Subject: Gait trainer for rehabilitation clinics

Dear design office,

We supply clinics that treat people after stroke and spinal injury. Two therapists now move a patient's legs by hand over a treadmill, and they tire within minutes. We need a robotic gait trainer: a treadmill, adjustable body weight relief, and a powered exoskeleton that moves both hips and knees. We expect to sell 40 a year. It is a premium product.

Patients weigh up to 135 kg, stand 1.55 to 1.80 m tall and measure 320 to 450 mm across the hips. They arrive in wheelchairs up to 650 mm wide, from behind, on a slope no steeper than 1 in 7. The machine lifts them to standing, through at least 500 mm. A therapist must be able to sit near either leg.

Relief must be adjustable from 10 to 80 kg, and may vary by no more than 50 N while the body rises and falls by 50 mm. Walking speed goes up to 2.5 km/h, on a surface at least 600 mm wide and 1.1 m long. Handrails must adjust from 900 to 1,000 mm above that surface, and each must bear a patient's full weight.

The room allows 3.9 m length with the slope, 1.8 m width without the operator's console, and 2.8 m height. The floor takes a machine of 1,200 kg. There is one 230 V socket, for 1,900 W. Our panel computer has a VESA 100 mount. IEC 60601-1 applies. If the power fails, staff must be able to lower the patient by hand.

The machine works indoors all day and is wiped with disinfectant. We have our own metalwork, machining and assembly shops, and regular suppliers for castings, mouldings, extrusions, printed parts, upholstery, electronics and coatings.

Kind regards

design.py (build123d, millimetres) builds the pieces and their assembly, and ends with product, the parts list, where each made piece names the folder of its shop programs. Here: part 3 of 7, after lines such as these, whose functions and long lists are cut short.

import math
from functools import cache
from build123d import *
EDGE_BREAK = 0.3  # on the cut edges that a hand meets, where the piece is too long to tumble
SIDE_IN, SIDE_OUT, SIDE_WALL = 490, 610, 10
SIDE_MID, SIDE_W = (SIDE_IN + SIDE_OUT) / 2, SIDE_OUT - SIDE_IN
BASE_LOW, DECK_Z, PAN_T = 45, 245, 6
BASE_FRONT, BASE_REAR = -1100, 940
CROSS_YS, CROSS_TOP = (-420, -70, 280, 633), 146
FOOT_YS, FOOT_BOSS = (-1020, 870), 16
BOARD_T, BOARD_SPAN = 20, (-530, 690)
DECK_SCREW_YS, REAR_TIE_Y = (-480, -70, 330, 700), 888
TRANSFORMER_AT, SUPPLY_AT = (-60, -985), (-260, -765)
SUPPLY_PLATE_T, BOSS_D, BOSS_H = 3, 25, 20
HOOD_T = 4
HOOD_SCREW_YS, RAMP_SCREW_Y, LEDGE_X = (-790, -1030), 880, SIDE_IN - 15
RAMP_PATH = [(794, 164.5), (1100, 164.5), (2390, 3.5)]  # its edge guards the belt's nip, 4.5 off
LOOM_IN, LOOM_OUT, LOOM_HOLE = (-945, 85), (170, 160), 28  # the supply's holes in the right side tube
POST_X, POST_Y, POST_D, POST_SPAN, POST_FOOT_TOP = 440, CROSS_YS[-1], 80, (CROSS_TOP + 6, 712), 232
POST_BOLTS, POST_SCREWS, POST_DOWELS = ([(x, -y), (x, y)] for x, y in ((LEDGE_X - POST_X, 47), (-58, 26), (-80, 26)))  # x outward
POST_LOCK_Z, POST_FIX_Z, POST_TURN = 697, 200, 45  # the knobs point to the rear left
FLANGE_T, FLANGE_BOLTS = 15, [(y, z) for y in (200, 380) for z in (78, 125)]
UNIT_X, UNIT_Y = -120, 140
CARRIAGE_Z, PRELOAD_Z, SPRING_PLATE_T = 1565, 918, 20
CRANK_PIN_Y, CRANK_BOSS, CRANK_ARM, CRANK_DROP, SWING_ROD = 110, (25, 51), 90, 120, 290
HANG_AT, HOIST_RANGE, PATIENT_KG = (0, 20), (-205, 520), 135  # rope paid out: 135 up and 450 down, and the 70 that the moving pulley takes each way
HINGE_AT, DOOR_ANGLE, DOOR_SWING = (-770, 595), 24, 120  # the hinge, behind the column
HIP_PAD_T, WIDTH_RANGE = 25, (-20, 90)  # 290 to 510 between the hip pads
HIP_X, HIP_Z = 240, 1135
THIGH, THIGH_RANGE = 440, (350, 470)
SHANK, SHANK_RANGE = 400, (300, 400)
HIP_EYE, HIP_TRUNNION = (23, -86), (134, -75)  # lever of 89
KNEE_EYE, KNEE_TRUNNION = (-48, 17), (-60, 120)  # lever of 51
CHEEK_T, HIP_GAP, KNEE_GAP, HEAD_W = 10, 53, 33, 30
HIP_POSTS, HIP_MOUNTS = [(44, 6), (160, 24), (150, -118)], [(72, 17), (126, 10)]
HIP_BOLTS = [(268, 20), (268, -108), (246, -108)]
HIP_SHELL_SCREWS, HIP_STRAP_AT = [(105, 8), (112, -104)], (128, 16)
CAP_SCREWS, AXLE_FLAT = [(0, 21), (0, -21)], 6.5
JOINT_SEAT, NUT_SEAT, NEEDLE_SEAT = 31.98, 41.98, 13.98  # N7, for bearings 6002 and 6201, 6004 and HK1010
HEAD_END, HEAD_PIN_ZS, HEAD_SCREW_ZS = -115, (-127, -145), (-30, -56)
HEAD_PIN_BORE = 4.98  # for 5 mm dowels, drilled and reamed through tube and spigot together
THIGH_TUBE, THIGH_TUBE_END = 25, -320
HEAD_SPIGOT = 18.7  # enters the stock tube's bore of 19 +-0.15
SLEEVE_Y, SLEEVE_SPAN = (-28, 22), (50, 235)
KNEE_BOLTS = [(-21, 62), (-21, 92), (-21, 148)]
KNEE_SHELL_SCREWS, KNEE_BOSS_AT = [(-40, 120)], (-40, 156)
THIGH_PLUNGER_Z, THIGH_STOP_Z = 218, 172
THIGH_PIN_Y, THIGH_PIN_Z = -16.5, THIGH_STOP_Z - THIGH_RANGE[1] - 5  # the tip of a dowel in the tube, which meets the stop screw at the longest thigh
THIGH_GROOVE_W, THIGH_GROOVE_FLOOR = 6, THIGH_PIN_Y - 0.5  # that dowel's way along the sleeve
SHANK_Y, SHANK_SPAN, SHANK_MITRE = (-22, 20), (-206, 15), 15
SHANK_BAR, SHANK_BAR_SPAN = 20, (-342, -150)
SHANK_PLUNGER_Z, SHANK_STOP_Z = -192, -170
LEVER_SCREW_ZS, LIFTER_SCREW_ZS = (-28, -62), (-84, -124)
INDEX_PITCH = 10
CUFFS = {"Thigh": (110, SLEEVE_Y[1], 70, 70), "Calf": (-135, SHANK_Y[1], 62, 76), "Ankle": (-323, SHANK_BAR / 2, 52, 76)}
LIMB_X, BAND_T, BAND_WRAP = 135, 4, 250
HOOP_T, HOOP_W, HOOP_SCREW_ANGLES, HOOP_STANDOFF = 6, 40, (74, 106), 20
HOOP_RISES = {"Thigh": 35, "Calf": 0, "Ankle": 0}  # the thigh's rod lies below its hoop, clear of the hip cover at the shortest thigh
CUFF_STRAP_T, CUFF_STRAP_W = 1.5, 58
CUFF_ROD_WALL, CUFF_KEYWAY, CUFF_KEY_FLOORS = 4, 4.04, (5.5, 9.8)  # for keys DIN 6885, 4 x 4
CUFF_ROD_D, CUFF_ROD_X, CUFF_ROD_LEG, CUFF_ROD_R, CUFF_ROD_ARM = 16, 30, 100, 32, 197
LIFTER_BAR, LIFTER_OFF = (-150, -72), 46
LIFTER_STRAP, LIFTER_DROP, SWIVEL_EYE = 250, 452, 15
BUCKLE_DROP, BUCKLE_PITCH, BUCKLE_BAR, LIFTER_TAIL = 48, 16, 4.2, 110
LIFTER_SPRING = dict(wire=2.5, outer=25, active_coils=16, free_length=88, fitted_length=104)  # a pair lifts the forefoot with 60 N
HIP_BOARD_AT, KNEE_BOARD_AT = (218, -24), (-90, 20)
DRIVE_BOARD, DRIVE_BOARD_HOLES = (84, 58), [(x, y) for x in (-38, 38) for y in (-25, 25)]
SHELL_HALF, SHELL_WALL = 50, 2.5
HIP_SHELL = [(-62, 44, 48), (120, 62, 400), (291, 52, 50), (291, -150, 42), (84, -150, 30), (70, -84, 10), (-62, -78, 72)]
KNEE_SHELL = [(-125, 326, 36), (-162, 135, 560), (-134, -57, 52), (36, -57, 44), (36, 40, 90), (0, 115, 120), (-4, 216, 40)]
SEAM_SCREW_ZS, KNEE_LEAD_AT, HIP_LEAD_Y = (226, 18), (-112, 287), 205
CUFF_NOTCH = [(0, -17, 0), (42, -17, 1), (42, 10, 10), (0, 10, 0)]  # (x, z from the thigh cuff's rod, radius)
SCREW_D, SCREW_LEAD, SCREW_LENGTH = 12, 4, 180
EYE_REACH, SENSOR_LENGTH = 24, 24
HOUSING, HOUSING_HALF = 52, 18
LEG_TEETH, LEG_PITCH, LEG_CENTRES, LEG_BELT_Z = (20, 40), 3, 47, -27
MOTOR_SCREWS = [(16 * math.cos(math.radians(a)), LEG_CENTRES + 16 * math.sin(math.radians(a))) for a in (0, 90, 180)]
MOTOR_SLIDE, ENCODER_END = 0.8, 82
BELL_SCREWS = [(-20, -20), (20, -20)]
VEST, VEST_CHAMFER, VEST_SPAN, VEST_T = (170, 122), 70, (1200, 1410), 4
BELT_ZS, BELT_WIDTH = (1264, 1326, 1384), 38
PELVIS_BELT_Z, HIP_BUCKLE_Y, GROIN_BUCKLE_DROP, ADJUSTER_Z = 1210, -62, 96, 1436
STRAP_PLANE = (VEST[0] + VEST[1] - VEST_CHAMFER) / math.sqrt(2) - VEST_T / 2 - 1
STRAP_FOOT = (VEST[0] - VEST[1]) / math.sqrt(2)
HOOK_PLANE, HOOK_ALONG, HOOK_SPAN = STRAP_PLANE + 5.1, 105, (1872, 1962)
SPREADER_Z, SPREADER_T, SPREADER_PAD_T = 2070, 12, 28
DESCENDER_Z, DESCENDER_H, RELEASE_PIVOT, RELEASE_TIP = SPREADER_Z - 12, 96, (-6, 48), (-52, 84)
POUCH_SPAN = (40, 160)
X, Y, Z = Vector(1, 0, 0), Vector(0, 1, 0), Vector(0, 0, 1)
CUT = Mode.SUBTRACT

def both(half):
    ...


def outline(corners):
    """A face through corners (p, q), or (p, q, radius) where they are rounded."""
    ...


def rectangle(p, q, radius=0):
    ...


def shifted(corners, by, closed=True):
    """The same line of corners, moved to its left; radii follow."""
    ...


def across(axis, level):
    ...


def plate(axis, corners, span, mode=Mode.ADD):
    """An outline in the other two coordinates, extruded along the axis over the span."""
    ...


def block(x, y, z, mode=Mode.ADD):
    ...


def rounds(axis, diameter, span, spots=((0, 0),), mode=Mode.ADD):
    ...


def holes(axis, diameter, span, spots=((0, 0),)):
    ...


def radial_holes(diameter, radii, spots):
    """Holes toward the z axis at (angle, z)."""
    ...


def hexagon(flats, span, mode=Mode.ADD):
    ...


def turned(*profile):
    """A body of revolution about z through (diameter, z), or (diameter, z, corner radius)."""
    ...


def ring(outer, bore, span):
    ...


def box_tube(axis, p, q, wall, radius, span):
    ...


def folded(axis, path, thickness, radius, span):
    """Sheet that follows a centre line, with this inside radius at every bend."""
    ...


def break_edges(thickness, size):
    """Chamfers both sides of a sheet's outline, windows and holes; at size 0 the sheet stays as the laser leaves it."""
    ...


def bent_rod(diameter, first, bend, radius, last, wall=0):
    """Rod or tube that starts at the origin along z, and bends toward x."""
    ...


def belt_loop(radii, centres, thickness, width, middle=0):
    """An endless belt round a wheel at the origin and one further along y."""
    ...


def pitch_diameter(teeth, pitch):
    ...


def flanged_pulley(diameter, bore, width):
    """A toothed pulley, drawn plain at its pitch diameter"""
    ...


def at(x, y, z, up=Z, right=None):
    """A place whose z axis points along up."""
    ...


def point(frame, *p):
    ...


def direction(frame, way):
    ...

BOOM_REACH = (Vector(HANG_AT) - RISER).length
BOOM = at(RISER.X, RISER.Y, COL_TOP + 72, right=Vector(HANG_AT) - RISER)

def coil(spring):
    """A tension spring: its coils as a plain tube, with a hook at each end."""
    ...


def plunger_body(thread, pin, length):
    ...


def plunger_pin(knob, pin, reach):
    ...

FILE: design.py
def lead_in(diameter, axis, levels, size=0.5):
    """Chamfers the mouths of the bores of this diameter."""
    mouths = [e for e in edges().filter_by(GeomType.CIRCLE) if e.is_closed and abs(2 * e.radius - diameter) < 1e-4]
    chamfer([e for e in mouths if any(abs(getattr(e.arc_center, axis) - level) < 1e-4 for level in levels)], size)


@cache
def make_nut_sleeve():
    with BuildPart() as piece:
        turned((20, -34), (27, -34), (28.04, -33.5), (28.04, -20), (25, -20), (25, -18), (20.01, -18), (20.01, 17.5), (18.4, 17.5), (18.4, 19.5), (20.01, 19.5), (20.01, 24.4), (18.8, 25), (13, 25), (13, -21.5), (20, -21.5))
    return piece.part


@cache
def make_bearing_spacer():
    with BuildPart() as piece:
        ring(25, 20.2, both(6))  # as long as the housing's shoulder, so that the lock nut clamps the inner rings and spares the balls
    return piece.part


@cache
def make_sleeve_nut():
    with BuildPart() as piece:
        turned((20, 0), (26, 0), (32, 2), (32, 6), (20, 6))
        with PolarLocations(16, 4):
            Box(4, 4, 14, mode=CUT)
    return piece.part


@cache
def make_ball_nut():
    with BuildPart() as piece:
        turned((12.1, -58), (25.5, -58), (25.5, -34), (20, -34), (20, -25), (12.1, -25))
    return piece.part


@cache
def make_ball_screw():
    with BuildPart() as piece:
        tail = -SCREW_LENGTH
        turned((0, tail - 3), (14, tail - 3), (15, tail - 2.5), (15, tail), (SCREW_D, tail), (SCREW_D, 0), (8, 0), (8, 9), (0, 9))  # the tail washer meets the nut just past full flexion
    return piece.part


def stop_ring(length):
    """Meets the nut sleeve two or three degrees past the controller's limit. It bites into the screw's thread."""
    turned((11.9, -length), (20, -length), (20, 0), (11.9, 0))


@cache
def make_hip_stop_ring():
    with BuildPart() as piece:
        stop_ring(5.5)
    return piece.part


@cache
def make_knee_stop_ring():
    with BuildPart() as piece:
        stop_ring(28.5)
    return piece.part


@cache
def make_force_sensor():
    with BuildPart() as piece:
        turned((8, 0), (24, 0), (24, SENSOR_LENGTH), (8, SENSOR_LENGTH), (8, SENSOR_LENGTH + 9), (0, SENSOR_LENGTH + 9), (0, 11), (8, 11))
    return piece.part


@cache
def make_drive_eye():
    with BuildPart() as piece:
        plate("X", [(-11, 11, 10.9), (-11, -8, 10), (-8, -EYE_REACH), (8, -EYE_REACH), (11, -8, 10), (11, 11, 10.9)], both(7))
        holes("X", NEEDLE_SEAT, both(7))
        lead_in(NEEDLE_SEAT, "X", both(7))
        holes("Z", 8, (-EYE_REACH, 13 - EYE_REACH))
    return piece.part


@cache
def make_needle_bearing():
    with BuildPart() as piece:
        ring(14, 10.03, both(5))
    return piece.part


@cache
def make_leg_motor():
    with BuildPart() as piece:
        turned((6.06, -2), (15, -2), (15, 0), (40, 0), (40, 71, 1), (30, 71), (30, ENCODER_END, 1), (0, ENCODER_END), (0, 50), (6.06, 50))
        holes("Z", 3, (0, 6), [(x, y - LEG_CENTRES) for x, y in MOTOR_SCREWS])
    return piece.part


@cache
def make_leg_rotor():
    with BuildPart() as piece:
        rounds("Z", 6, (-21, 49.9))
        block((2.5, 3), both(3), (-21, -7), CUT)
    return piece.part


@cache
def make_motor_pulley():
    with BuildPart() as piece:
        flanged_pulley(pitch_diameter(LEG_TEETH[0], LEG_PITCH), 6.03, 10)
        block((2.52, 3.2), both(2), both(6))
    return piece.part


@cache
def make_nut_pulley():
    with BuildPart() as piece:
        ring(pitch_diameter(LEG_TEETH[1], LEG_PITCH), 28, both(6))  # without flanges, so that the belt slides on; drawn plain at its pitch diameter
    return piece.part


@cache
def make_leg_belt():
    with BuildPart() as piece:
        belt_loop([pitch_diameter(n, LEG_PITCH) / 2 for n in LEG_TEETH[::-1]], LEG_CENTRES, 1.2, 9)
    return piece.part


@cache
def make_nut_bell():
    with BuildPart() as piece:
        half = HOUSING / 2
        plate("Z", [(-half, -half, 3), (half, -half, 3), (half, 0), (-half, 0)], (-39, -HOUSING_HALF))
        belt_loop((22.4, 12.4), LEG_CENTRES, 1.6, 14, LEG_BELT_Z)  # keeps fingers from the belt
        plate("Z", [(-25.5, 0), (25.5, 0), (11.6, LEG_CENTRES + 14.3, 14), (-11.6, LEG_CENTRES + 14.3, 14)], (-36, -34))
        holes("Z", 45, (-35, -HOUSING_HALF))
        turned((0, -35), (HOUSING, -35), (HOUSING, -38), (32, -42), (32, -60), (25, -64), (25, -78), (0, -78))
        holes("Z", 27.5, (-59.5, -35))
        with Locations((0, 0, -63)):
            Cone(9, 11.5, 3.5, align=(Align.CENTER, Align.CENTER, Align.MIN), mode=CUT)
        holes("Z", 20.2, (-78, -63))
        holes("Z", 4.5, (-39, -HOUSING_HALF), BELL_SCREWS)
        holes("Z", 8, (-44, -39), BELL_SCREWS)
    return piece.part


@cache
def make_guide_cylinder():
    with BuildPart() as piece:
        ring(20, 18, (-148, -63))  # a guard, 1.5 clear of the screw's tail washer
    return piece.part


@cache
def make_knee_guide_cylinder():
    with BuildPart() as piece:
        ring(20, 18, (-135, -63))  # shorter, for the knee's shorter stroke
    return piece.part


# ---------------------------------------------------------------- hip, thigh, knee and shank
CHEEK = both(CHEEK_T / 2)


def joint_seat():
    """The seat of a joint's ball bearing, and the screws of its cap."""
    holes("X", JOINT_SEAT, CHEEK)
    lead_in(JOINT_SEAT, "X", CHEEK)
    holes("X", 3, CHEEK, CAP_SCREWS)


def hip_cheek(rear):
    plate("X", [(-27, 27, 26), (-27, -24, 26), (40, -40, 30), (104, -114, 12), *rear], CHEEK)
    plate("X", [(50, -8, 7), (148, -8, 8), (148, -50, 8), (112, -56, 12), (100, -80, 7)], CHEEK, CUT)
    joint_seat()
    holes("X", NEEDLE_SEAT, CHEEK, [HIP_TRUNNION])
    lead_in(NEEDLE_SEAT, "X", CHEEK)
    holes("X", 6.6, CHEEK, HIP_POSTS)
    holes("X", 4, CHEEK, HIP_SHELL_SCREWS)


@cache
def make_outer_hip_cheek():
    with BuildPart() as piece:
        hip_cheek([(162, -134, 10), (172, 36, 11)])
    return piece.part


@cache
def make_inner_hip_cheek():
    with BuildPart() as piece:
        hip_cheek([(146, -131, 20), (279, -120, 11), (279, 32, 11), (160, 35, 50)])
        plate("X", rectangle((166, 262), (-94, -60), 8), CHEEK, CUT)
        plate("X", rectangle((190, 246), (-42, 16), 8), CHEEK, CUT)
        holes("X", 9, CHEEK, HIP_BOLTS)
        holes("X", 6, CHEEK, [HIP_STRAP_AT])
        holes("X", 3, CHEEK, [(HIP_BOARD_AT[0] + y, HIP_BOARD_AT[1] + z) for y, z in DRIVE_BOARD_HOLES])
    return piece.part


@cache
def make_cheek_post():
    with BuildPart() as piece:
        half = HIP_GAP / 2
        turned((6, -half), (13, -half), (14, 0.5 - half), (14, half - 0.5), (13, half), (6, half), (6, half - 16), (0, half - 16), (0, 16 - half), (6, 16 - half))
    return piece.part


def joint_axle(gap):
    """Turns with its link; the potentiometer's shaft sits in its outer end."""
    half = gap / 2 + 9
    turned((0, -half), (14, -half), (15.01, 0.5 - half), (15.01, half - 0.5), (14, half), (6, half), (6, half - 11), (0, half - 11))
    block((AXLE_FLAT, 8), both(8), both(4), CUT)  # for the set screw


@cache
def make_hip_axle():
    with BuildPart() as piece:
        joint_axle(HIP_GAP)
    return piece.part


@cache
def make_knee_axle():
    with BuildPart() as piece:
        joint_axle(KNEE_GAP)
    return piece.part


@cache
def make_hip_spacer():
    with BuildPart() as piece:
        ring(20, 15.1, (HEAD_W / 2, HIP_GAP / 2))
    return piece.part


@cache
def make_knee_shim():
    with BuildPart() as piece:
        ring(20.4, 15.1, (HEAD_W / 2, KNEE_GAP / 2))
    return piece.part


@cache
def make_bearing_cap():
    with BuildPart() as piece:
        turned((10, 0.5), (27, 0.5), (27, -1), (31.9, -1), (31.9, 0), (49, 0), (49, 3), (47, 4), (10, 4))
        holes("Z", 3.4, (0, 4), CAP_SCREWS)
    return piece.part


@cache
def make_potentiometer():
    with BuildPart() as piece:
        turned((6.06, -3.5), (10, -3.5), (10, 0), (22, 0), (22, 11), (0, 11), (0, 8), (6.06, 8))
    return piece.part


@cache
def make_potentiometer_shaft():
    with BuildPart() as piece:
        rounds("Z", 6, (-12, 7.9))
        rounds("Z", 6.03, (-12, -5))
        block(both(0.6), both(4), (-12, -2), CUT)  # split and knurled, so that it springs into the axle
    return piece.part


@cache
def make_thigh_head():
    with BuildPart() as piece:
        y, z = HIP_EYE
        half = HEAD_W / 2
        plate("X", [(-18, 18, 17.9), (-18, HEAD_END), (18, HEAD_END), (y + 12, z - 10, 10), (y + 12, z + 8, 10), (18, z + 32, 20), (18, 18, 17.9)], both(half))
        block(both(HEAD_SPIGOT / 2), both(HEAD_SPIGOT / 2), (HEAD_END - 40, HEAD_END))  # spigot
        block(both(7.2), (y - 13, y + 13), (z - 26, z + 40), CUT)
        fillet([e for e in piece.edges().filter_by(Axis.Y) if abs(abs(e.center().X) - 7.2) < 0.01], 4)
        holes("X", 15.04, both(half))
        lead_in(15.04, "X", both(half))
        holes("X", 9.98, both(half), [HIP_EYE])
        holes("Y", 6, (-18, 0))
        holes("Y", 4, (-18, -4), [(0, z) for z in HEAD_SCREW_ZS])
        holes("X", HEAD_PIN_BORE, both(10), [(0, z) for z in HEAD_PIN_ZS])
    return piece.part


def index_holes(plunger, now, span, way):
    """Heights of the holes that a plunger finds over a link's range of lengths."""
    return [plunger + way * (now - length) for length in range(span[0], span[1] + 1, INDEX_PITCH)]


@cache
def make_thigh_tube():
    """A closed section: the cuffs stand beside it and twist it at every step."""
    with BuildPart() as piece:
        half = THIGH_TUBE / 2
        box_tube("Z", both(half), both(half), 3, 0, (THIGH_TUBE_END, HEAD_END))
        holes("Y", 5.1, (0, half), [(0, z) for z in index_holes(THIGH_PLUNGER_Z - THIGH, THIGH, THIGH_RANGE, 1)])
        holes("X", HEAD_PIN_BORE, both(half), [(0, z) for z in HEAD_PIN_ZS])
        holes("Y", HEAD_PIN_BORE, both(half), [(0, THIGH_PIN_Z)])
    return piece.part


def sleeve_section(width, depth, bore):
    return rectangle(both(width / 2), depth), rectangle(both(bore / 2 + 0.15), both(bore / 2 + 0.15))


def thigh_sleeve_section():
    """The groove for the tube's stop dowel is extruded with the bore."""
    outside, (first, *others) = sleeve_section(KNEE_GAP, SLEEVE_Y, THIGH_TUBE)
    (left, right), face = both(THIGH_GROOVE_W / 2), first[1]
    return outside, [first, (left, face), (left, THIGH_GROOVE_FLOOR), (right, THIGH_GROOVE_FLOOR), (right, face), *others]

@cache
def make_thigh_sleeve():
    with BuildPart() as piece:
        outside, inside = thigh_sleeve_section()
        plate("Z", outside, SLEEVE_SPAN)
        plate("Z", inside, SLEEVE_SPAN, CUT)
        holes("X", 6, both(KNEE_GAP), KNEE_BOLTS)
        holes("Y", 10, (0, SLEEVE_Y[1]), [(0, THIGH_PLUNGER_Z)])
        holes("Y", 5, (SLEEVE_Y[0], 0), [(0, THIGH_STOP_Z)])
        holes("Y", 5, (0, SLEEVE_Y[1]), clamp_screws("Thigh"))
    return piece.part


def clamp_screws(cuff):
    return [(0, CUFFS[cuff][0] + z) for z in both(9)]


@cache
def make_knee_cheek():
    with BuildPart() as piece:
        plate("X", [(-26, -26, 25), (26, -26, 25), (26, 24, 30), (-12, 96, 60), (-12, 158, 7), (-30, 158, 7), (-30, 50, 40)], CHEEK)
        joint_seat()
        holes("X", 6.6, CHEEK, KNEE_BOLTS)
    return piece.part


@cache
def make_trunnion_bracket():
    with BuildPart() as piece:
        y, z = KNEE_TRUNNION
        plate("X", [(-14, 78, 6), (-14, 162, 6), (y - 14, z + 12, 12), (y - 14, z - 12, 12)], CHEEK)
        holes("X", NEEDLE_SEAT, CHEEK, [KNEE_TRUNNION])
        lead_in(NEEDLE_SEAT, "X", CHEEK)
        holes("X", 6.6, CHEEK, KNEE_BOLTS[1:])
        holes("X", 4, CHEEK, KNEE_SHELL_SCREWS)
    return piece.part


@cache
def make_shank_sleeve():
    with BuildPart() as piece:
        outside, inside = sleeve_section(HEAD_W, SHANK_Y, SHANK_BAR)
        span = (SHANK_SPAN[0], SHANK_SPAN[1] + 10)
        plate("Z", outside, span)
        plate("Z", inside, span, CUT)
        split(bisect_by=Plane(Pos(0, 0, SHANK_SPAN[1]) * Rot(SHANK_MITRE, 0, 0)), keep=Keep.BOTTOM)  # clears the load cell at full flexion
        holes("X", 15.04, both(HEAD_W))
        holes("Y", 6, (SHANK_Y[0], 0), [(0, z) for z in LEVER_SCREW_ZS + LIFTER_SCREW_ZS])
        holes("Y", 5, (SHANK_Y[0], 0), [(0, SHANK_STOP_Z)])
        holes("Y", 6, (0, SHANK_Y[1]))
        holes("Y", 10, (0, SHANK_Y[1]), [(0, SHANK_PLUNGER_Z)])
        holes("Y", 5, (0, SHANK_Y[1]), clamp_screws("Calf"))
    return piece.part


@cache
def make_shank_bar():
    with BuildPart() as piece:
        half = SHANK_BAR / 2
        block(both(half), both(half), SHANK_BAR_SPAN)
        holes("Y", 5.1, (3, half), [(0, z) for z in index_holes(SHANK_PLUNGER_Z, SHANK, SHANK_RANGE, -1)])
        groove = (SHANK_STOP_Z - (SHANK - SHANK_RANGE[0]) - 2.5, SHANK_STOP_Z + (SHANK_RANGE[1] - SHANK) + 2.5)
        plate("Y", rectangle(both(2.75), groove, 2.75), (-half, 4.6 - half), CUT)  # for the stop screw
        holes("Y", 5, both(half), clamp_screws("Ankle"))
    return piece.part


@cache
def make_knee_lever():
    with BuildPart() as piece:
        y, z = KNEE_EYE
        face = SHANK_Y[0]
        plate("X", [(face, -72), (face, 6), (y + 6, z + 11, 11), (y - 11, z + 11, 10.5), (y - 11, z - 16, 12), (face - 14, -19, 6), (face - 14, -72, 3)], both(14))
        block(both(7.2), (y - 12, face), (z - 13, z + 12), CUT)
        holes("X", 9.98, both(14), [KNEE_EYE])
        holes("Y", 6.6, (face - 14, face), [(0, z) for z in LEVER_SCREW_ZS])
    return piece.part


@cache
def make_plunger_body():
    with BuildPart() as piece:
        plunger_body(10, 5, 9)
    return piece.part


@cache
def make_plunger_pin():
    with BuildPart() as piece:
        plunger_pin(21, 5, 12.4)
    return piece.part


@cache
def make_drive_board():
    with BuildPart() as piece:
        plate("Z", rectangle(both(DRIVE_BOARD[0] / 2), both(DRIVE_BOARD[1] / 2)), (0, 1.6))
        holes("Z", 3.2, (0, 1.6), DRIVE_BOARD_HOLES)
    return piece.part


# ---------------------------------------------------------------- drive covers
def pillow(corners, wall):
    """Half a cover, toward +x: the outline draws in along a quarter ellipse to the flat side."""
    draw, rise = 26 - wall, 24 - wall
    start = SHELL_HALF - wall - rise
    way = math.copysign(1, outline(corners).normal_at().Z)
    rows = [(start + rise * math.sin(t), wall + draw * (1 - math.cos(t))) for t in (math.radians(a) for a in range(0, 91, 15))]
    rims = [(across("X", x) * outline(shifted(corners, way * inset))) for x, inset in rows]
    crown = Solid.make_loft([rim.outer_wire() for rim in rims])
    return crown.fuse(Solid.extrude(crown.faces().sort_by(Axis.X)[0], -X * (start + wall)))


def shell_boss(spots, seat):
    """A hollow boss down to the metal, with its screw's head sunk in it."""
    rounds("X", 13, (seat, SHELL_HALF - 1), spots)
    holes("X", 8.5, (seat + 4, SHELL_HALF + 8), spots)
    holes("X", 4.5, (seat, seat + 4), spots)


def swelling(corners, height, mode=Mode.ADD, base=SHELL_HALF - 2):
    """A low dome on a cover's side."""
    rows = [(base, 0), (base + 0.55 * height, 2.5), (base + 0.88 * height, 6.5), (base + height, 12)]
    add(Solid.make_loft([(across("X", x) * outline(shifted(corners, inset))).outer_wire() for x, inset in rows]), mode=mode)


@cache
def hip_shell(outer):
    with BuildPart() as piece:
        add(pillow(HIP_SHELL, 0))
        add(pillow(HIP_SHELL, SHELL_WALL), mode=CUT)
        plate("Y", rectangle(both(30), (-112, 31), 8), (-70, 80), CUT)  # the thigh swings here
        plate("Z", rectangle(both(13), (40, 130), 12), (-152, -88), CUT)  # and here the plunger of a short thigh
        if outer:
            swelling(rectangle(both(31), (-40, 26), 30), 10)
            holes("X", 30, (SHELL_HALF - 4, SHELL_HALF + 4))  # room for the potentiometer
        else:
            plate("X", [(232, -124), (300, -124), (300, 36), (254, 36), (254, -82), (232, -92)], (HIP_GAP / 2 + CHEEK_T - 1, SHELL_HALF + 1), CUT)
            rounds("X", 22, (HIP_GAP / 2 + CHEEK_T, SHELL_HALF + 12), [HIP_STRAP_AT])
            holes("X", 6.6, (HIP_GAP / 2, SHELL_HALF + 12), [HIP_STRAP_AT])
        holes("Z", 22, (-152, -140), [(0, HIP_LEAD_Y)])  # the leg's cable
        shell_boss(HIP_SHELL_SCREWS, HIP_GAP / 2 + CHEEK_T)
    return piece.part


@cache
def knee_rim(z):
    """A place on the seam of a knee cover's front, z pointing out of it."""
    rim = across("X", 0) * outline(KNEE_SHELL).outer_wire()
    spot = min((Vector(v) for v in rim.intersect(Plane.XY.offset(z)).vertices()), key=lambda p: p.Y)
    out = X.cross(rim.tangent_at(rim.param_at_point(spot)))
    return at(*spot, out if out.Y < 0 else -out)


def knee_board_holes():
    return [(KNEE_BOARD_AT[0] + y, KNEE_BOARD_AT[1] + z) for z, y in DRIVE_BOARD_HOLES]


@cache
def knee_shell(outer):
    with BuildPart() as piece:
        add(pillow(KNEE_SHELL, 0))
        add(pillow(KNEE_SHELL, SHELL_WALL), mode=CUT)
        block(both(KNEE_GAP / 2 + 1), (SLEEVE_Y[0] - 1, 40), (SLEEVE_SPAN[0] - 2, 300), CUT)
        block(both(KNEE_GAP / 2 + 1), (-46, 40), (-60, 24), CUT)  # the shank swings here
        y, z = KNEE_LEAD_AT
        rounds("Z", 27, (z - 12, z), [(0, y)])
        for diameter, span in ((22, (z, z + 14)), (22, (z - 14, z - SHELL_WALL)), (16, (z - 14, z))):
            holes("Z", diameter, span, [(0, y)])
        block((-14, 0), (y - 14, y + 14), (z - 12, z), CUT)
        for y in range(-92, -70, 6):
            block((4, 20), (y, y + 2), (265, 300), CUT)  # vents
        for place in map(knee_rim, SEAM_SCREW_ZS):
            with Locations(place * Pos(9, 0, 0)):
                Cylinder(2.25, 10, mode=CUT)
        if outer:
            for diameter, span in ((20, (SHELL_HALF - 2, SHELL_HALF + 8)), (16, (SHELL_HALF + 8, SHELL_HALF + 11))):
                rounds("X", diameter, span, [KNEE_BOSS_AT])
            holes("X", 11, (SHELL_HALF - 4, SHELL_HALF + 8), [KNEE_BOSS_AT])
            level = CUFFS["Thigh"][0]
            plate("Y", [(x, level + z, radius) for x, z, radius in CUFF_NOTCH], (-16, 40), CUT)  # for the thigh cuff's clamp and its sliding rod
        else:
            swelling(rectangle((-104, -56), (112, 228), 23.5), 7)
            rounds("X", 8, (32, SHELL_HALF - 2), knee_board_holes())
            holes("X", 2.3, (32, 41), knee_board_holes())
        shell_boss(KNEE_SHELL_SCREWS, HIP_GAP / 2 + CHEEK_T)
    return piece.part


@cache
def make_left_outer_hip_shell():
    with BuildPart() as piece:
        add(hip_shell(True))
    return piece.part


@cache
def make_left_inner_hip_shell():
    with BuildPart() as piece:
        add(hip_shell(False).mirror(Plane.YZ))
    return piece.part


@cache
def make_right_outer_hip_shell():
    with BuildPart() as piece:
        add(hip_shell(True).mirror(Plane.YZ))
    return piece.part


@cache
def make_right_inner_hip_shell():
    with BuildPart() as piece:
        add(hip_shell(False))
    return piece.part


@cache
def make_left_outer_knee_shell():
    with BuildPart() as piece:
        add(knee_shell(True))
    return piece.part


@cache
def make_left_inner_knee_shell():
    with BuildPart() as piece:
        add(knee_shell(False).mirror(Plane.YZ))
    return piece.part


@cache
def make_right_outer_knee_shell():
    with BuildPart() as piece:
        add(knee_shell(True).mirror(Plane.YZ))
    return piece.part


@cache
def make_right_inner_knee_shell():
    with BuildPart() as piece:
        add(knee_shell(False))
    return piece.part


@cache
def make_seam_plate():
    with BuildPart() as piece:
        plate("Z", rectangle(both(16), both(6), 2), (-4, 0))
        holes("Z", 4, (-4, 0), [(x, 0) for x in both(9)])
    return piece.part


@cache
def make_knee_grommet():
    with BuildPart() as piece:
        turned((12, -SHELL_WALL - 2), (16, -SHELL_WALL - 2), (18, -SHELL_WALL), (16, -SHELL_WALL), (16, 0), (21, 0), (19, 2.5), (12, 2.5))
    return piece.part


@cache
def make_hip_pad():
    with BuildPart() as piece:
        plate("X", rectangle((-35, 85), (-50, 55), 28), both(HIP_PAD_T / 2))
    return piece.part


@cache
def make_hip_strap():
    with BuildPart() as piece:
        half, level, tip = BELT_WIDTH / 2, PELVIS_BELT_Z - HIP_Z - HIP_STRAP_AT[1], HIP_BUCKLE_Y - 14 - HIP_STRAP_AT[0]
        plate("X", [(-half, -22, 3), (half, -22, 3), (half, level + half, 30), (tip, level + half, 3), (tip, level - half, 3), (-half, level - half, 20)], both(1))
        holes("X", 6.5, both(1))
    return piece.part


@cache
def make_hip_buckle():
    with BuildPart() as piece:
        half = BELT_WIDTH / 2
        plate("Z", rectangle(both(14), both(half + 3), 3), (0, 9))
        block(both(14), both(half), (3, 5), CUT)  # the belt runs through here, under the cam
        block((-4, 14), both(half - 2), (7.5, 9), CUT)
    return piece.part


# ---------------------------------------------------------------- cuffs and foot lifters
@cache
def make_cuff_clamp():
    with BuildPart() as piece:
        plate("Z", [(-10, 0), (17, 0), (17, -17), (46, -17), (46, 12), (-10, 12)], both(16))
        holes("Y", CUFF_ROD_D + 0.05, (-17, 12), [(CUFF_ROD_X, 0)])
        block((CUFF_ROD_X - 2, CUFF_ROD_X + 2), (-17, 12), (0, CUFF_KEY_FLOORS[1]), CUT)
        holes("Y", 5.5, (0, 12), [(0, z) for z in both(9)])
        holes("X", 6, (CUFF_ROD_X, 46), [(2, 0)])
    return piece.part


def cuff_keyways():
    """By the side that they open to: on both faces of a rod's leg, so that it serves left and right, and along the back of its arm."""
    leg, arm = [(0, 0, -1), (0, 0, CUFF_ROD_LEG - CUFF_ROD_R - 4)], [(CUFF_ROD_R + 4, 0, CUFF_ROD_LEG), (CUFF_ROD_R + CUFF_ROD_ARM + 1, 0, CUFF_ROD_LEG)]
    return {"+Y": [leg], "-Y": [leg], "+Z": [arm]}


@cache
def make_cuff_rod():
    with BuildPart() as piece:
        bent_rod(CUFF_ROD_D, CUFF_ROD_LEG - CUFF_ROD_R, 90, CUFF_ROD_R, CUFF_ROD_ARM, wall=CUFF_ROD_WALL)
        half, (leg,), _, (arm,) = CUFF_KEYWAY / 2, *cuff_keyways().values()
        for way in (-1, 1):
            plate("Y", rectangle(both(half), (leg[0][2] - half, leg[1][2] + half), half), (way * CUFF_KEY_FLOORS[0], way * CUFF_ROD_D), CUT)
        plate("Z", rectangle((arm[0][0] - half, arm[1][0] + half), both(half), half), (CUFF_ROD_LEG + CUFF_KEY_FLOORS[0], CUFF_ROD_LEG + CUFF_ROD_D), CUT)
    return piece.part


@cache
def make_cuff_key():
    with BuildPart() as piece:
        block(both(2), both(12.5), (CUFF_KEY_FLOORS[1] - 4, CUFF_KEY_FLOORS[1]))
    return piece.part


@cache
def make_rod_plug():
    with BuildPart() as piece:
        bore = CUFF_ROD_D - 2 * CUFF_ROD_WALL
        turned((0, -8), (bore + 0.1, -8), (bore + 0.1, 0), (bore + 3, 0), (bore + 2, 1), (0, 1))
    return piece.part


def hoop_clamp(cuff):
    """Slides on the rod, and carries the hoop in a saddle of the hoop's own radius."""
    back, rise = CUFFS[cuff][2] + BAND_T + HOOP_T, HOOP_RISES[cuff]
    span, limb = (-16, rise + 16), -HOOP_STANDOFF - back
    block(both(31), (-HOOP_STANDOFF - 12, -10), span)
    holes("Z", 2 * back, span, [(0, limb)])
    block(both(13), (-10, -7.5), span)
    plate("Z", [(-13, -10), (13, -10), (13, 15, 3), (-13, 15, 3)], both(16))
    holes("X", CUFF_ROD_D + 0.05, both(13))
    block(both(13), (0, CUFF_KEY_FLOORS[1]), both(2), CUT)
    holes("Z", 6, (0, 16))
    with Locations((0, limb, rise)):
        radial_holes(6, (back - 2, back + 18), [(turn, 0) for turn in HOOP_SCREW_ANGLES])


@cache
def make_hoop_clamp():
    with BuildPart() as piece:
        hoop_clamp("Calf")
    return piece.part


@cache
def make_thigh_hoop_clamp():
    with BuildPart() as piece:
        hoop_clamp("Thigh")
    return piece.part


@cache
def make_ankle_hoop_clamp():
    with BuildPart() as piece:
        hoop_clamp("Ankle")
    return piece.part


@cache
def make_clamp_lever():
    with BuildPart() as piece:
        turned((0, -14), (6, -14), (6, 0), (12, 0), (13, 16, 2), (0, 16))
        plate("Y", [(0, 7), (44, 20, 2), (43, 26, 2), (0, 15)], both(4))
    return piece.part


def hoop(cuff):
    """Half round, behind the limb, with a short straight leg at each end."""
    inside = CUFFS[cuff][2] + BAND_T
    middle = inside + HOOP_T / 2
    folded("Z", [(-middle, -22), (-middle, middle), (middle, middle), (middle, -22)], HOOP_T, inside, both(HOOP_W / 2))
    radial_holes(6.6, (inside - 2, inside + HOOP_T + 2), [(turn, 0) for turn in HOOP_SCREW_ANGLES])
    holes("X", 4.1, both(2 * middle), [(-13, 0)])


def cuff_band(cuff):
    """The hoop's padded lining, open to the front."""
    _, _, inside, width = CUFFS[cuff]
    revolve(Plane.XZ * outline(rectangle((inside, inside + BAND_T), both(width / 2))), Axis.Z, BAND_WRAP)


def cuff_strap(cuff):
    """Sewn round the bar of one swivel plate, it crosses the limb, is drawn tight through the other, and folds back onto its own hook tape."""
    inside, layer, slot, bar = CUFFS[cuff][2], CUFF_STRAP_T + 0.1, -30.8, -41
    near, far = (inside + BAND_T + HOOP_T + 1 + x for x in both(2.35))
    front = inside + CUFF_STRAP_T / 2
    lean = math.atan2(-bar, near) + math.acos(front / math.hypot(near, bar))

    def on_slope(x, out=0):
        return x, (abs(x) * math.cos(lean) - front - out) / math.sin(lean)

    path = [on_slope(24 - near, layer), (*on_slope(-far, layer), 5), (-far, slot), (-near, slot), (-near, bar, 5), (*on_slope(0), inside), (near, bar, 5), (near, slot), (far, slot),
            (*on_slope(far, layer), 5), (*on_slope(0, layer), inside + layer), on_slope(32 - near, layer)]
    folded("Z", path, CUFF_STRAP_T, 1.6, both(CUFF_STRAP_W / 2))


@cache
def make_thigh_hoop():
    with BuildPart() as piece:
        hoop("Thigh")
    return piece.part


@cache
def make_calf_hoop():
    with BuildPart() as piece:
        hoop("Calf")
    return piece.part


@cache
def make_ankle_hoop():
    with BuildPart() as piece:
        hoop("Ankle")
    return piece.part


@cache
def make_thigh_band():
    with BuildPart() as piece:
        cuff_band("Thigh")
    return piece.part


@cache
def make_calf_band():
    with BuildPart() as piece:
        cuff_band("Calf")
    return piece.part


@cache
def make_ankle_band():
    with BuildPart() as piece:
        cuff_band("Ankle")
    return piece.part


@cache
def make_thigh_strap():
    with BuildPart() as piece:
        cuff_strap("Thigh")
    return piece.part


@cache
def make_calf_strap():
    with BuildPart() as piece:
        cuff_strap("Calf")
    return piece.part


@cache
def make_ankle_strap():
    with BuildPart() as piece:
        cuff_strap("Ankle")
    return piece.part


@cache
def make_swivel_plate():
    with BuildPart() as piece:
        plate("Z", [(-24, -38, 5), (-6, -38, 5), (12, -14, 8), (12, 14, 8), (-6, 38, 5), (-24, 38, 5)], (0, 2))
        plate("Z", rectangle((-19, -13), both(32), 3), (0, 2), CUT)
        holes("Z", 4.1, (0, 2))
    return piece.part


@cache
def make_shin_wrap():
    with BuildPart() as piece:
        calf, ankle = 2 * CUFFS["Calf"][2], 2 * CUFFS["Ankle"][2]
        skin = [(ankle + 4, -425), (ankle, -365), (ankle, -280), (calf, -185), (calf, -90), (calf + 14, -10)]
        turned(*skin, *[(d - 6, z) for d, z in skin[::-1]])
    return piece.part


@cache
def make_lifter_arm():
    with BuildPart() as piece:
        y, z = LIFTER_BAR
        face = SHANK_Y[0]
        plate("X", [(face, -132), (face, -76), (face - 8, -76), (face - 8, -96, 5), (-118, -98, 10), (y + 8, z + 14, 8), (y - 16, z + 14, 8), (y - 16, z - 10, 8), (-126, -116, 16), (face - 8, -112, 5), (face - 8, -132)], both(10))
        holes("X", 12.05, both(10), [LIFTER_BAR])
        holes("Y", 6, (y - 16, y), [(0, z)])
        holes("Y", 6.6, (face - 8, face), [(0, z) for z in LIFTER_SCREW_ZS])
    return piece.part


@cache
def make_lifter_bar():
    with BuildPart() as piece:
        ring(12, 8, (-12, LIMB_X + LIFTER_OFF + 22))
    return piece.part


@cache
def make_lifter_grip():
    with BuildPart() as piece:
        ring(16, 11.6, (28, LIMB_X + LIFTER_OFF + 22))
    return piece.part


@cache
def make_lifter_strap():
    with BuildPart() as piece:
        side = BUCKLE_BAR / 2 + 1
        low, top = -LIFTER_STRAP - side, side - BUCKLE_DROP
        path = [(-side, low + 45), (-side, low), (side, low), (side, top), (-side, top), (-side, top - 32, 20), (-22, top - LIFTER_TAIL)]
        folded("X", path, 2, BUCKLE_BAR / 2, both(12.5))  # sewn round the swivel, and reeved through the buckle: its tail takes up 130 for a short shank
    return piece.part


@cache
def make_lifter_tab():
    with BuildPart() as piece:
        side = BUCKLE_BAR / 2 + 1
        low = BUCKLE_PITCH - BUCKLE_DROP - side
        path = [(5.3, -12), (side, -30, 8), (side, low), (-side, low), (-side, -30, 8), (-9, -2, 8), (-9, 9, 8), (9, 9, 8), (9, -2, 8), (5.6, -28)]
        folded("X", path, 2, BUCKLE_BAR / 2, both(12.5))  # round the grip and the buckle's top bar; its ends lap and are bar-tacked
    return piece.part


@cache
def make_ladder_buckle():
    with BuildPart() as piece:
        for way in SIDES:
            plate("X", [(-4, 20, 3), (4, 20, 3), (4, -20, 3), (-10, -20, 3), (-10, -8, 8)], (way * 13, way * 16))
        rounds("X", BUCKLE_BAR, both(13), [(0, BUCKLE_PITCH), (0, 0), (-BUCKLE_BAR - 2, -BUCKLE_PITCH)])  # the lowest bar bites on the tail
    return piece.part


@cache
def make_spring_swivel():
    with BuildPart() as piece:
        plate("Y", rectangle(both(17), (-9, 1.4), 1), both(1.4))
        block(both(13.5), both(2), (-6, -1.4), CUT)
        turned((0, -8), (7, -8), (7, -SWIVEL_EYE - 4.5, 1), (0, -SWIVEL_EYE - 4.5))
        with Locations(Pos(0, 0, -SWIVEL_EYE) * Rot(0, 0, 45) * Rot(0, 90, 0)):
            Cylinder(1.9, 8, mode=CUT)
    return piece.part


@cache
def make_lifter_spring():
    with BuildPart() as piece:
        coil(LIFTER_SPRING)
    return piece.part


LOOP_TOP = LIFTER_STRAP + 2 * SWIVEL_EYE + LIFTER_SPRING["fitted_length"]


@cache
def make_foot_loop():
    with BuildPart() as piece:
        inner, outer, low = LIFTER_OFF - 3.1, LIFTER_OFF + 3.1, LOOP_TOP - LIFTER_DROP
        half = [(inner, -22), (inner, 3.1), (outer, 3.1), (outer, low, 22)]
        folded("Y", half + [(-p[0], *p[1:]) for p in half[::-1]], 2, 2.1, both(25))
        for way in (-1, 1):
            plate("X", [(way * 12.5, 6), (way * 12.5, -24), (way * 25, -40), (way * 25, 6)], both(60), CUT)
    return piece.part


@cache
def make_heel_strap():
    with BuildPart() as piece:
        half = LIFTER_OFF + 5.1
        folded("Z", [(-half, -20), (-half, 205), (half, 205), (half, -20)], 2, 42, both(11))
    return piece.part


# ---------------------------------------------------------------- harness and spreader bar
def vest_line(grow, gap):
    """Round the trunk from one side of the front opening to the other."""
    (w, d), c = VEST, VEST_CHAMFER
    corners = [(gap, -d), (w - c, -d), (w, c - d), (w, d - c), (w - c, d), (c - w, d), (-w, d - c), (-w, c - d), (c - w, -d), (-gap, -d)]
    return [p[:2] for p in shifted(corners, -grow, False)]


@cache
def make_vest():
    with BuildPart() as piece:
        folded("Z", vest_line(0, 2), VEST_T, 52, VEST_SPAN)
    return piece.part


@cache
def make_vest_belt():
    with BuildPart() as piece:
        (_, y), *line = vest_line(VEST_T / 2 + 1, 14)
        tail = [(165, y + 12), (100, y - 13), (28.5, y - 13, 2.1), (28.5, y, 2.1)]  # drawn tight through the buckle
        folded("Z", tail + line, 2, 52 + VEST_T, both(BELT_WIDTH / 2))
    return piece.part


@cache
def make_pelvis_belt():
    with BuildPart() as piece:
        side, front = HIP_X - SHELL_HALF - 8, HANG_AT[1] - VEST[1] - 2 * VEST_T
        half = [(side, HIP_BUCKLE_Y + 110), (side, front + 20), (side - 20, front)]
        folded("Z", half + [(-x, y) for x, y in half[::-1]], 2, 20, both(BELT_WIDTH / 2))
    return piece.part


@cache
def make_belt_buckle():
    with BuildPart() as piece:
        plate("Y", rectangle(both(36), both(23), 6), (-11, 0))
        for way in (-1, 1):
            plate("Y", rectangle((-12, 8), sorted((way * 16, way * 30)), 5), (-11, 0), CUT)
            block((way * 25, way * 31), (-11, 0), both(19), CUT)
        block(both(22), (-9, -2), both(20), CUT)
    return piece.part


@cache
def make_groin_strap():
    with BuildPart() as piece:
        out = VEST[1] + VEST_T
        folded("X", [(-out, -GROIN_BUCKLE_DROP - 4), (-out, -140), (-50, -278), (50, -278), (out, -140), (out, 0)], VEST_T, 50, both(38))
    return piece.part


@cache
def make_groin_tab():
    with BuildPart() as piece:
        plate("Y", [(-38, 0, 3), (-38, -40, 10), (-19, 4 - GROIN_BUCKLE_DROP, 3), (19, 4 - GROIN_BUCKLE_DROP, 3), (38, -40, 10), (38, 0, 3)], both(VEST_T / 2))
    return piece.part


def shoulder_strap(hand):
    """Over a corner of the vest; y points out through that corner. It has a loop round its hook, and its tail is drawn through an adjuster."""
    low, top, inner = ADJUSTER_Z + 4, HOOK_SPAN[0] + 5.1, STRAP_PLANE - 6.2
    folded("X", [(inner, low + 90), (inner, low, 2.1), (STRAP_PLANE, low, 2.1), (STRAP_PLANE, top), (STRAP_PLANE + 10.2, top), (STRAP_PLANE + 10.2, top - 90)], 2, 4.1, both(160))
    rows = [(STRAP_FOOT, 22, low - 2), (STRAP_FOOT, 22, low + 20), (HOOK_ALONG - 6, 22, top - 70), (HOOK_ALONG, 12, top - 20), (HOOK_ALONG, 12, top + 2)]
    plate("Y", [(hand * (x + half), z) for x, half, z in rows] + [(hand * (x - half), z) for x, half, z in rows[::-1]], (0, 200), Mode.INTERSECT)


@cache
def make_shoulder_strap():
    with BuildPart() as piece:
        shoulder_strap(1)
    return piece.part


@cache
def make_mirrored_shoulder_strap():
    with BuildPart() as piece:
        shoulder_strap(-1)
    return piece.part


@cache
def make_shoulder_tab():
    with BuildPart() as piece:
        top = ADJUSTER_Z - 5.2
        folded("X", [(0, VEST_SPAN[1] - 90), (0, top), (-6.2, top), (-6.2, top - 70)], 2, 2.1, both(22))  # looped round the adjuster's bar and bar-tacked
    return piece.part


@cache
def make_strap_adjuster():
    with BuildPart() as piece:
        plate("Y", rectangle(both(29), both(17), 6), (-3, 0))
        for span in ((-9, -4), (1, 8)):
            block(both(23), (-3, 0), span, CUT)
    return piece.part


@cache
def make_carabiner():
    with BuildPart() as piece:
        path = (Plane.XZ * outline(rectangle(both(21), HOOK_SPAN, 8))).outer_wire()
        sweep(Plane(path @ 0, z_dir=path % 0) * Face(Wire.make_circle(4)), path)
        rounds("Z", 12, (HOOK_SPAN[0] + 35, HOOK_SPAN[0] + 60), [(21, 0)])
    return piece.part


@cache
def make_hanger_sling():
    with BuildPart() as piece:
        low, top = HOOK_SPAN[1] - 5.1, SPREADER_Z + SPREADER_T + 3
        folded("X", [(-4.4, low + 90), (-4.4, low + 12), (-6.5, low + 8), (-6.5, low, 5.5), (6.5, low, 5.5), (6.5, top), (-6.5, top), (-6.5, low + 20)], 2, 3, both(12))  # its ends lap by 70 and are bar-tacked
    return piece.part


@cache
def make_cross_strap():
    with BuildPart() as piece:
        frame, hand = hook_frames()[0]
        half = [tuple(point(frame, hand * (HOOK_ALONG + x), HOOK_PLANE + 8.5, 0))[:2] for x in (-12, 16)]
        folded("Z", half + [(x, -y) for x, y in half[::-1]], 2, 4, (HOOK_SPAN[1] + 12, HOOK_SPAN[1] + 37))
    return piece.part


def hook_frames():
    """The four corners of the vest: a frame whose y points out through each, and the way along x to its hook."""
    return [(Rot(0, 0, turn), hand) for turn, hand in ((-45, 1), (45, -1), (135, 1), (-135, -1))]


def spreader_plan(edge):
    tip = edge * math.sqrt(2)
    quarter = [(tip - 66, 66, 8), (110, 24, 30), (70, 24, 20), (40, 38, 20)]
    half = [(x, -y, r) for x, y, r in quarter[::-1]] + [(tip, 0, 8)] + quarter
    return half + [(-x, -y, r) for x, y, r in half]


@cache
def make_spreader_bar(edge=EDGE_BREAK):
    with BuildPart() as piece:
        plate("Z", spreader_plan(HOOK_PLANE + 4), (0, SPREADER_T))
        plate("Z", rectangle(both(24), both(14), 2), (0, SPREADER_T), CUT)  # the descender is sunk in the bar, for headroom
        for frame, hand in hook_frames():
            slot = rectangle((hand * HOOK_ALONG - 15, hand * HOOK_ALONG + 15), (HOOK_PLANE - 13, HOOK_PLANE - 4), 2)
            extrude(frame * outline(slot), SPREADER_T, dir=Z, mode=CUT)
        break_edges(SPREADER_T, edge)
    return piece.part


@cache
def make_sling_saddle():
    with BuildPart() as piece:
        plate("X", [(-5.4, -9), (5.4, -9), (5.4, 2, 3), (-5.4, 2, 3)], both(13))  # keeps the webbing off the steel's edges
        block(both(13), both(4), (-9, 0), CUT)
    return piece.part


@cache
def make_spreader_lug():
    with BuildPart() as piece:
        top = SPREADER_Z - DESCENDER_Z
        plate("X", [(-26, top), (-26, -18, 20), (26, -18, 20), (26, top)], both(2.5))  # bridges the bar's window from below
        holes("X", 12.1, both(2.5))
    return piece.part


def spreader_pad():
    plate("Z", rectangle(both(172), both(42), 36), (0, SPREADER_PAD_T))
    fillet(edges().group_by(Axis.Z)[-1], 12)


@cache
def make_spreader_pad():
    with BuildPart() as piece:
        spreader_pad()
        plate("Z", rectangle((-72, 35), both(21), 7), (0, SPREADER_PAD_T), CUT)
    return piece.part


@cache
def make_lower_spreader_pad():
    with BuildPart() as piece:
        spreader_pad()
        plate("Z", rectangle((-30, 36), both(27), 7), (0, SPREADER_PAD_T), CUT)
    return piece.part


@cache
def make_rope_pouch():
    with BuildPart() as piece:
        plate("X", rectangle(both(28), (0, 24), 8), POUCH_SPAN)  # holds the 700 of rope that the descender pays out
        plate("X", rectangle(both(26), (2, 22), 6), (POUCH_SPAN[0], POUCH_SPAN[1] - 2), CUT)
    return piece.part


# ---------------------------------------------------------------- standard parts
CAP_HEADS = {3: (5.5, 2.5), 4: (7, 3), 5: (8.5, 4), 6: (10, 5), 8: (13, 6), 10: (16, 8), 12: (18, 10)}
BUTTON_HEADS = {3: (5.7, 1.65, 2), 4: (7.6, 2.2, 2.5), 5: (9.5, 2.75, 3), 6: (10.5, 3.3, 4), 8: (14, 4.4, 5), 10: (17.5, 5.5, 6)}
SHOULDER_SCREWS = {8: (13, 5.5, 6, 11), 10: (16, 7, 8, 13), 12: (18, 9, 10, 16), 16: (24, 11, 12, 18)}  # head, its height, thread, its length
LOCK_NUTS = {10: (16, 8.4, 11.4), 12: (18, 10.8, 14.4)}
WASHERS = {5: (5.3, 10, 1), 6: (6.4, 12, 1.6), 10: (10.5, 20, 2), 12: (13, 24, 2.5)}
BEARINGS = {6002: (15, 32, 9, 20.4), 6004: (20, 42, 12, 27), 6201: (12, 32, 10, 18.4), 6205: (25, 52, 15, 33.6)}


@cache
def make_cap_screw(d, length):
    head, key = CAP_HEADS[d]
    with BuildPart() as piece:
        turned((0, -length), (d, -length), (d, 0), (head, 0), (head, d), (0, d))
        hexagon(key, (d / 2, d), CUT)
    return piece.part


@cache
def make_button_screw(d, length):
    head, height, key = BUTTON_HEADS[d]
    with BuildPart() as piece:
        turned((0, -length), (d, -length), (d, 0), (head, 0), (head, 0.2 * height), (0.8 * head, 0.65 * height), (0.45 * head, height), (0, height))
        hexagon(key, (0.4 * height, height), CUT)
    return piece.part


@cache
def make_cover_screw(length):
    """Its flange spares the plastic."""
    _, height, key = BUTTON_HEADS[4]
    with BuildPart() as piece:
        turned((0, -length), (4, -length), (4, 0), (9.4, 0), (9.4, 0.8), (7.2, 0.8), (5.8, 1.7), (3.4, height), (0, height))
        hexagon(key, (0.4 * height, height), CUT)
    return piece.part


@cache
def make_set_screw(d, length):
    with BuildPart() as piece:
        turned((0, -length), (0.8 * d, -length), (d, 0.1 * d - length), (d, 0), (0, 0))
        hexagon(d / 2, (-d / 2, 0), CUT)
    return piece.part


@cache
def make_tapping_screw(d, length):
    with BuildPart() as piece:
        turned((0, -length), (0.2 * d, -length), (d, 0.8 * d - length), (d, 0), (1.9 * d, 0), (1.9 * d, 0.5 * d), (1.25 * d, 0.83 * d), (0, 0.83 * d))
    return piece.part


@cache
def make_shoulder_screw(d, length):
    head, height, thread, tail = SHOULDER_SCREWS[d]
    with BuildPart() as piece:
        turned((0, -length - tail), (thread, -length - tail), (thread, -length), (d, -length), (d, 0), (head, 0), (head, height), (0, height))
        hexagon(d / 2, (height / 2, height), CUT)
    return piece.part


@cache
def make_pivot_screw():
    with BuildPart() as piece:
        turned((0, -18.8), (8, -18.8), (8, -10.8), (10, -10.8), (10, 0), (16, 0), (16, 4), (0, 4))
        hexagon(5, (1, 4), CUT)
    return piece.part


@cache
def make_lock_nut(d):
    flats, height, total = LOCK_NUTS[d]
    with BuildPart() as piece:
        hexagon(flats, (0, height))
        rounds("Z", flats - 2, (height, total))
        holes("Z", d, (0, total))
    return piece.part


@cache
def make_thin_nut(d):
    with BuildPart() as piece:
        hexagon(1.5 * d, (0, d / 2))
        holes("Z", d, (0, d / 2))
    return piece.part


@cache
def make_washer(d):
    bore, outside, thickness = WASHERS[d]
    with BuildPart() as piece:
        ring(outside, bore, (0, thickness))
    return piece.part


@cache
def make_dowel(d, length):
    with BuildPart() as piece:
        turned((0, 0), (0.8 * d, 0), (d, 0.1 * d), (d, length - 0.1 * d), (0.8 * d, length), (0, length))
    return piece.part


@cache
def make_rivet(d, grip):
    with BuildPart() as piece:
        turned((0, -grip - 0.6 * d), (d, -grip - 0.5 * d), (1.75 * d, -grip), (d, -grip), (d, 0), (1.75 * d, 0), (d, 0.5 * d), (0, 0.6 * d))
    return piece.part


@cache
def make_inner_ring(number):
    bore, _, width, race = BEARINGS[number]
    with BuildPart() as piece:
        ring(race, bore, (0, width))
    return piece.part


@cache
def make_outer_ring(number):
    _, outside, width, race = BEARINGS[number]
    with BuildPart() as piece:
        ring(outside, race + 0.1, (0, width))
    return piece.part


# ---------------------------------------------------------------- where each copy goes, in the order of assembly
PLACES, BODIES, ORDER, JOINS = {}, {"frame": []}, [], []
JOINTS, STOPS, LOOPS, COUPLES, DRIVES, SPRINGS, BENDS = [], [], [], [], [], [], []
HOLDERS = {}
SIDES = {-1: "right", 1: "left"}
ROPE_EXIT = point(BOOM, BOOM_REACH, 0, -60)
PIVOT_STEP = 10.4  # from a link to the next on a pivot screw
CRANK = Pos(UNIT_X + CRANK_BOSS[1] + PIVOT_STEP - 5, CRANK_PIN_Y, CARRIAGE_Z)  # in the column's frame


class Bench:
    """Puts copies on one body. Places and ways are given in the bench's frame."""

    def __init__(self, body="frame", frame=Location(), steps=ORDER):
        self.body, self.frame, self.steps = body, frame, steps

    def on(self, body=None, place=Location()):
        return Bench(body or self.body, self.frame * place, self.steps)

    def aside(self):
        """A bench for a group that is built apart and fitted whole."""
        return Bench(self.body, self.frame, [])

    def copy(self, piece, place=Location()):
        PLACES.setdefault(piece, []).append(self.frame * place)
        name = f"{piece}-{len(PLACES[piece])}"
        BODIES.setdefault(self.body, []).append(name)
        return name

    def step(self, names, way, travel=80):
        if isinstance(way, str):
            self.steps.append({"put": names, "in_place": way})
        elif isinstance(way, list):
            self.steps.append({"put": names, "path": [direction(self.frame, move) for move in way]})
        else:
            self.steps.append({"put": names, "from": direction(self.frame, way), "travel": travel})

    def put(self, piece, place=Location(), way=Z, travel=80, **joins):
        name = self.copy(piece, place)
        self.step([name], way, travel)
        join(name, **joins)
        return name

    def fit(self, name, group, way, travel=200):
        self.steps.append({"group": name, "steps": group.steps})
        self.step(["@" + name], way, travel)

    def screws(self, piece, spots, way, travel=60, then=None, **joins):
        """Screws, pins and plugs that bear at these spots and come from that way."""
        names = [self.copy(piece, at(*spot, way)) for spot in spots]
        self.step(names, way if then is None else [way * travel, then], travel)
        for name in names:
            join(name, **joins)
        return names

    def unit(self, fixed, moving, body, place, way, travel=80, moved=Location()):
        """The two parts of a bought unit; the second rides on that body."""
        names = [self.copy(fixed, place), self.on(body).copy(moving, place * moved)]
        self.step(names, way, travel)
        return names

    def bearing(self, number, place, way, seat, shaft_body, travel=40):
        """A ball bearing pressed into its seat on this body. Gives the inner ring."""
        outer, inner = self.unit(f"Outer ring {number}", f"Inner ring {number}", shaft_body, place, way, travel)
        join(outer, press=seat)
        return inner

    def joint(self, name, kind, moves, spot, axis, **words):
        JOINTS.append({"name": name, "type": kind, "on": self.body, "moves": moves, "at": self.point(*spot), "axis": direction(self.frame, axis), **words})

    def loop(self, other, spot, axis):
        LOOPS.append({"between": [self.body, other], "at": self.point(*spot), "axis": direction(self.frame, axis)})

    def point(self, *spot):
        return point(self.frame, *spot)


def join(name, **joins):
    for kind, others in joins.items():
        JOINS.extend([name, other, kind] for other in ([others] if isinstance(others, str) else others))


def stop(joint, value, *between):
    STOPS.append({"joint": joint, "at": value, "between": between})


def fit_mount(bench, spot, normal, along, on, way=None, piece="Tie mount"):
    """Sticks a tie mount on. Gives it with its place, whose x is the way of the cables."""
    place = at(*spot, normal, along)
    return bench.put(piece, place, normal if way is None else way, glue=on), bench.frame * place


def fit_gland(bench, spot, way, piece="Gland"):
    name, = bench.screws(piece, [spot], way)
    return {"by": name, "at": bench.point(*(Vector(spot) + way * 18)), "along": direction(bench.frame, way)}

def fit_base():
    base = Bench()
    tubes = {-1: base.put("Right side tube", Pos(-SIDE_MID, 0, 0))}
    pan = base.put("Floor pan", Pos(0, 0, BASE_LOW), X, weld=tubes[-1])  # MIG stitch welds, as on the whole base
    tie = base.put("Rear tie", Pos(0, REAR_TIE_Y, BASE_LOW), X, weld=[tubes[-1], pan])
    tubes[1] = base.put("Left side tube", Pos(SIDE_MID, 0, 0), X, weld=[pan, tie])
    outrigger = base.put("Outrigger", Pos(*HINGE_AT), -X, weld=tubes[-1])
    base.put("Rear wall", Pos(0, BASE_REAR - 6, 0), Y, weld=pan)
    base.put("Front wall", Pos(0, BASE_FRONT, 0), -Y, weld=tubes.values())
    for s, tube in tubes.items():
        base.put("Side tube cap", Pos(s * SIDE_MID, BASE_REAR, 0), Y, weld=tube)
        for y, z in [(y, DECK_Z - HOOD_T) for y in HOOD_SCREW_YS] + [(RAMP_SCREW_Y, RAMP_PATH[0][1] - 2.5)] + [(y, CROSS_TOP - 60) for y in DECK_SCREW_YS]:
            base.put("Ledge", Pos(s * LEDGE_X, y, z), Z, 150, weld=tube)
        for y in FOOT_YS:
            base.put("Foot boss", Pos(s * (SIDE_MID + 15), y, BASE_LOW), -Z, weld=tube)
    base.put("Ledge", at(0, BASE_FRONT + 15, DECK_Z - HOOD_T, right=Y), Z, 150, weld="Front wall-1")
    base.screws("Screw boss", [(-SIDE_OUT, *spot) for spot in FLANGE_BOLTS], -X, weld=tubes[-1])  # ground flush
    base.put("Screw boss", at(*TRANSFORMER_AT, BASE_LOW - PAN_T - BOSS_H, -Z), -Z, weld=pan)  # its plain end up
    for spot in [(s * (SIDE_MID + 15), y) for s in SIDES for y in FOOT_YS]:
        fit_foot(base, spot, BASE_LOW - FOOT_BOSS)
    base.screws("Loom grommet", [(-SIDE_IN, *LOOM_IN)], X)
    base.screws("Loom grommet", [(-SIDE_OUT, *LOOM_OUT)], -X)
    base.put("Outrigger plug", Pos(*HINGE_AT), -X, press=outrigger)


def fit_foot(bench, spot, under):
    foot = bench.on(place=Pos(*spot)).aside()
    name = foot.put("Levelling foot")
    foot.put("Thin nut M16", Pos(0, 0, under - 8))
    bench.fit(name.lower(), foot, -Z, 80)


def fit_post_base(s, member):
    foot = Bench("frame", at(s * POST_X, POST_Y, CROSS_TOP, right=X * s))
    foot.screws("Dowel 8x20", [(*p, -9) for p in POST_DOWELS], Z, press=member)
    post = foot.aside()
    sole = post.put("Post block")
    Bench(steps=post.steps).put("Post tube", Pos(s * POST_X, POST_Y, 0) * Rot(0, 0, POST_TURN), weld=sole)  # all round, above and below
    foot.fit(f"{SIDES[s]} post", post, Z)
    for screw, spots in (("Button screw M10x35", POST_BOLTS), ("Button screw M8x30", POST_SCREWS)):
        foot.screws(screw, [(*p, BOARD_T) for p in spots], Z)
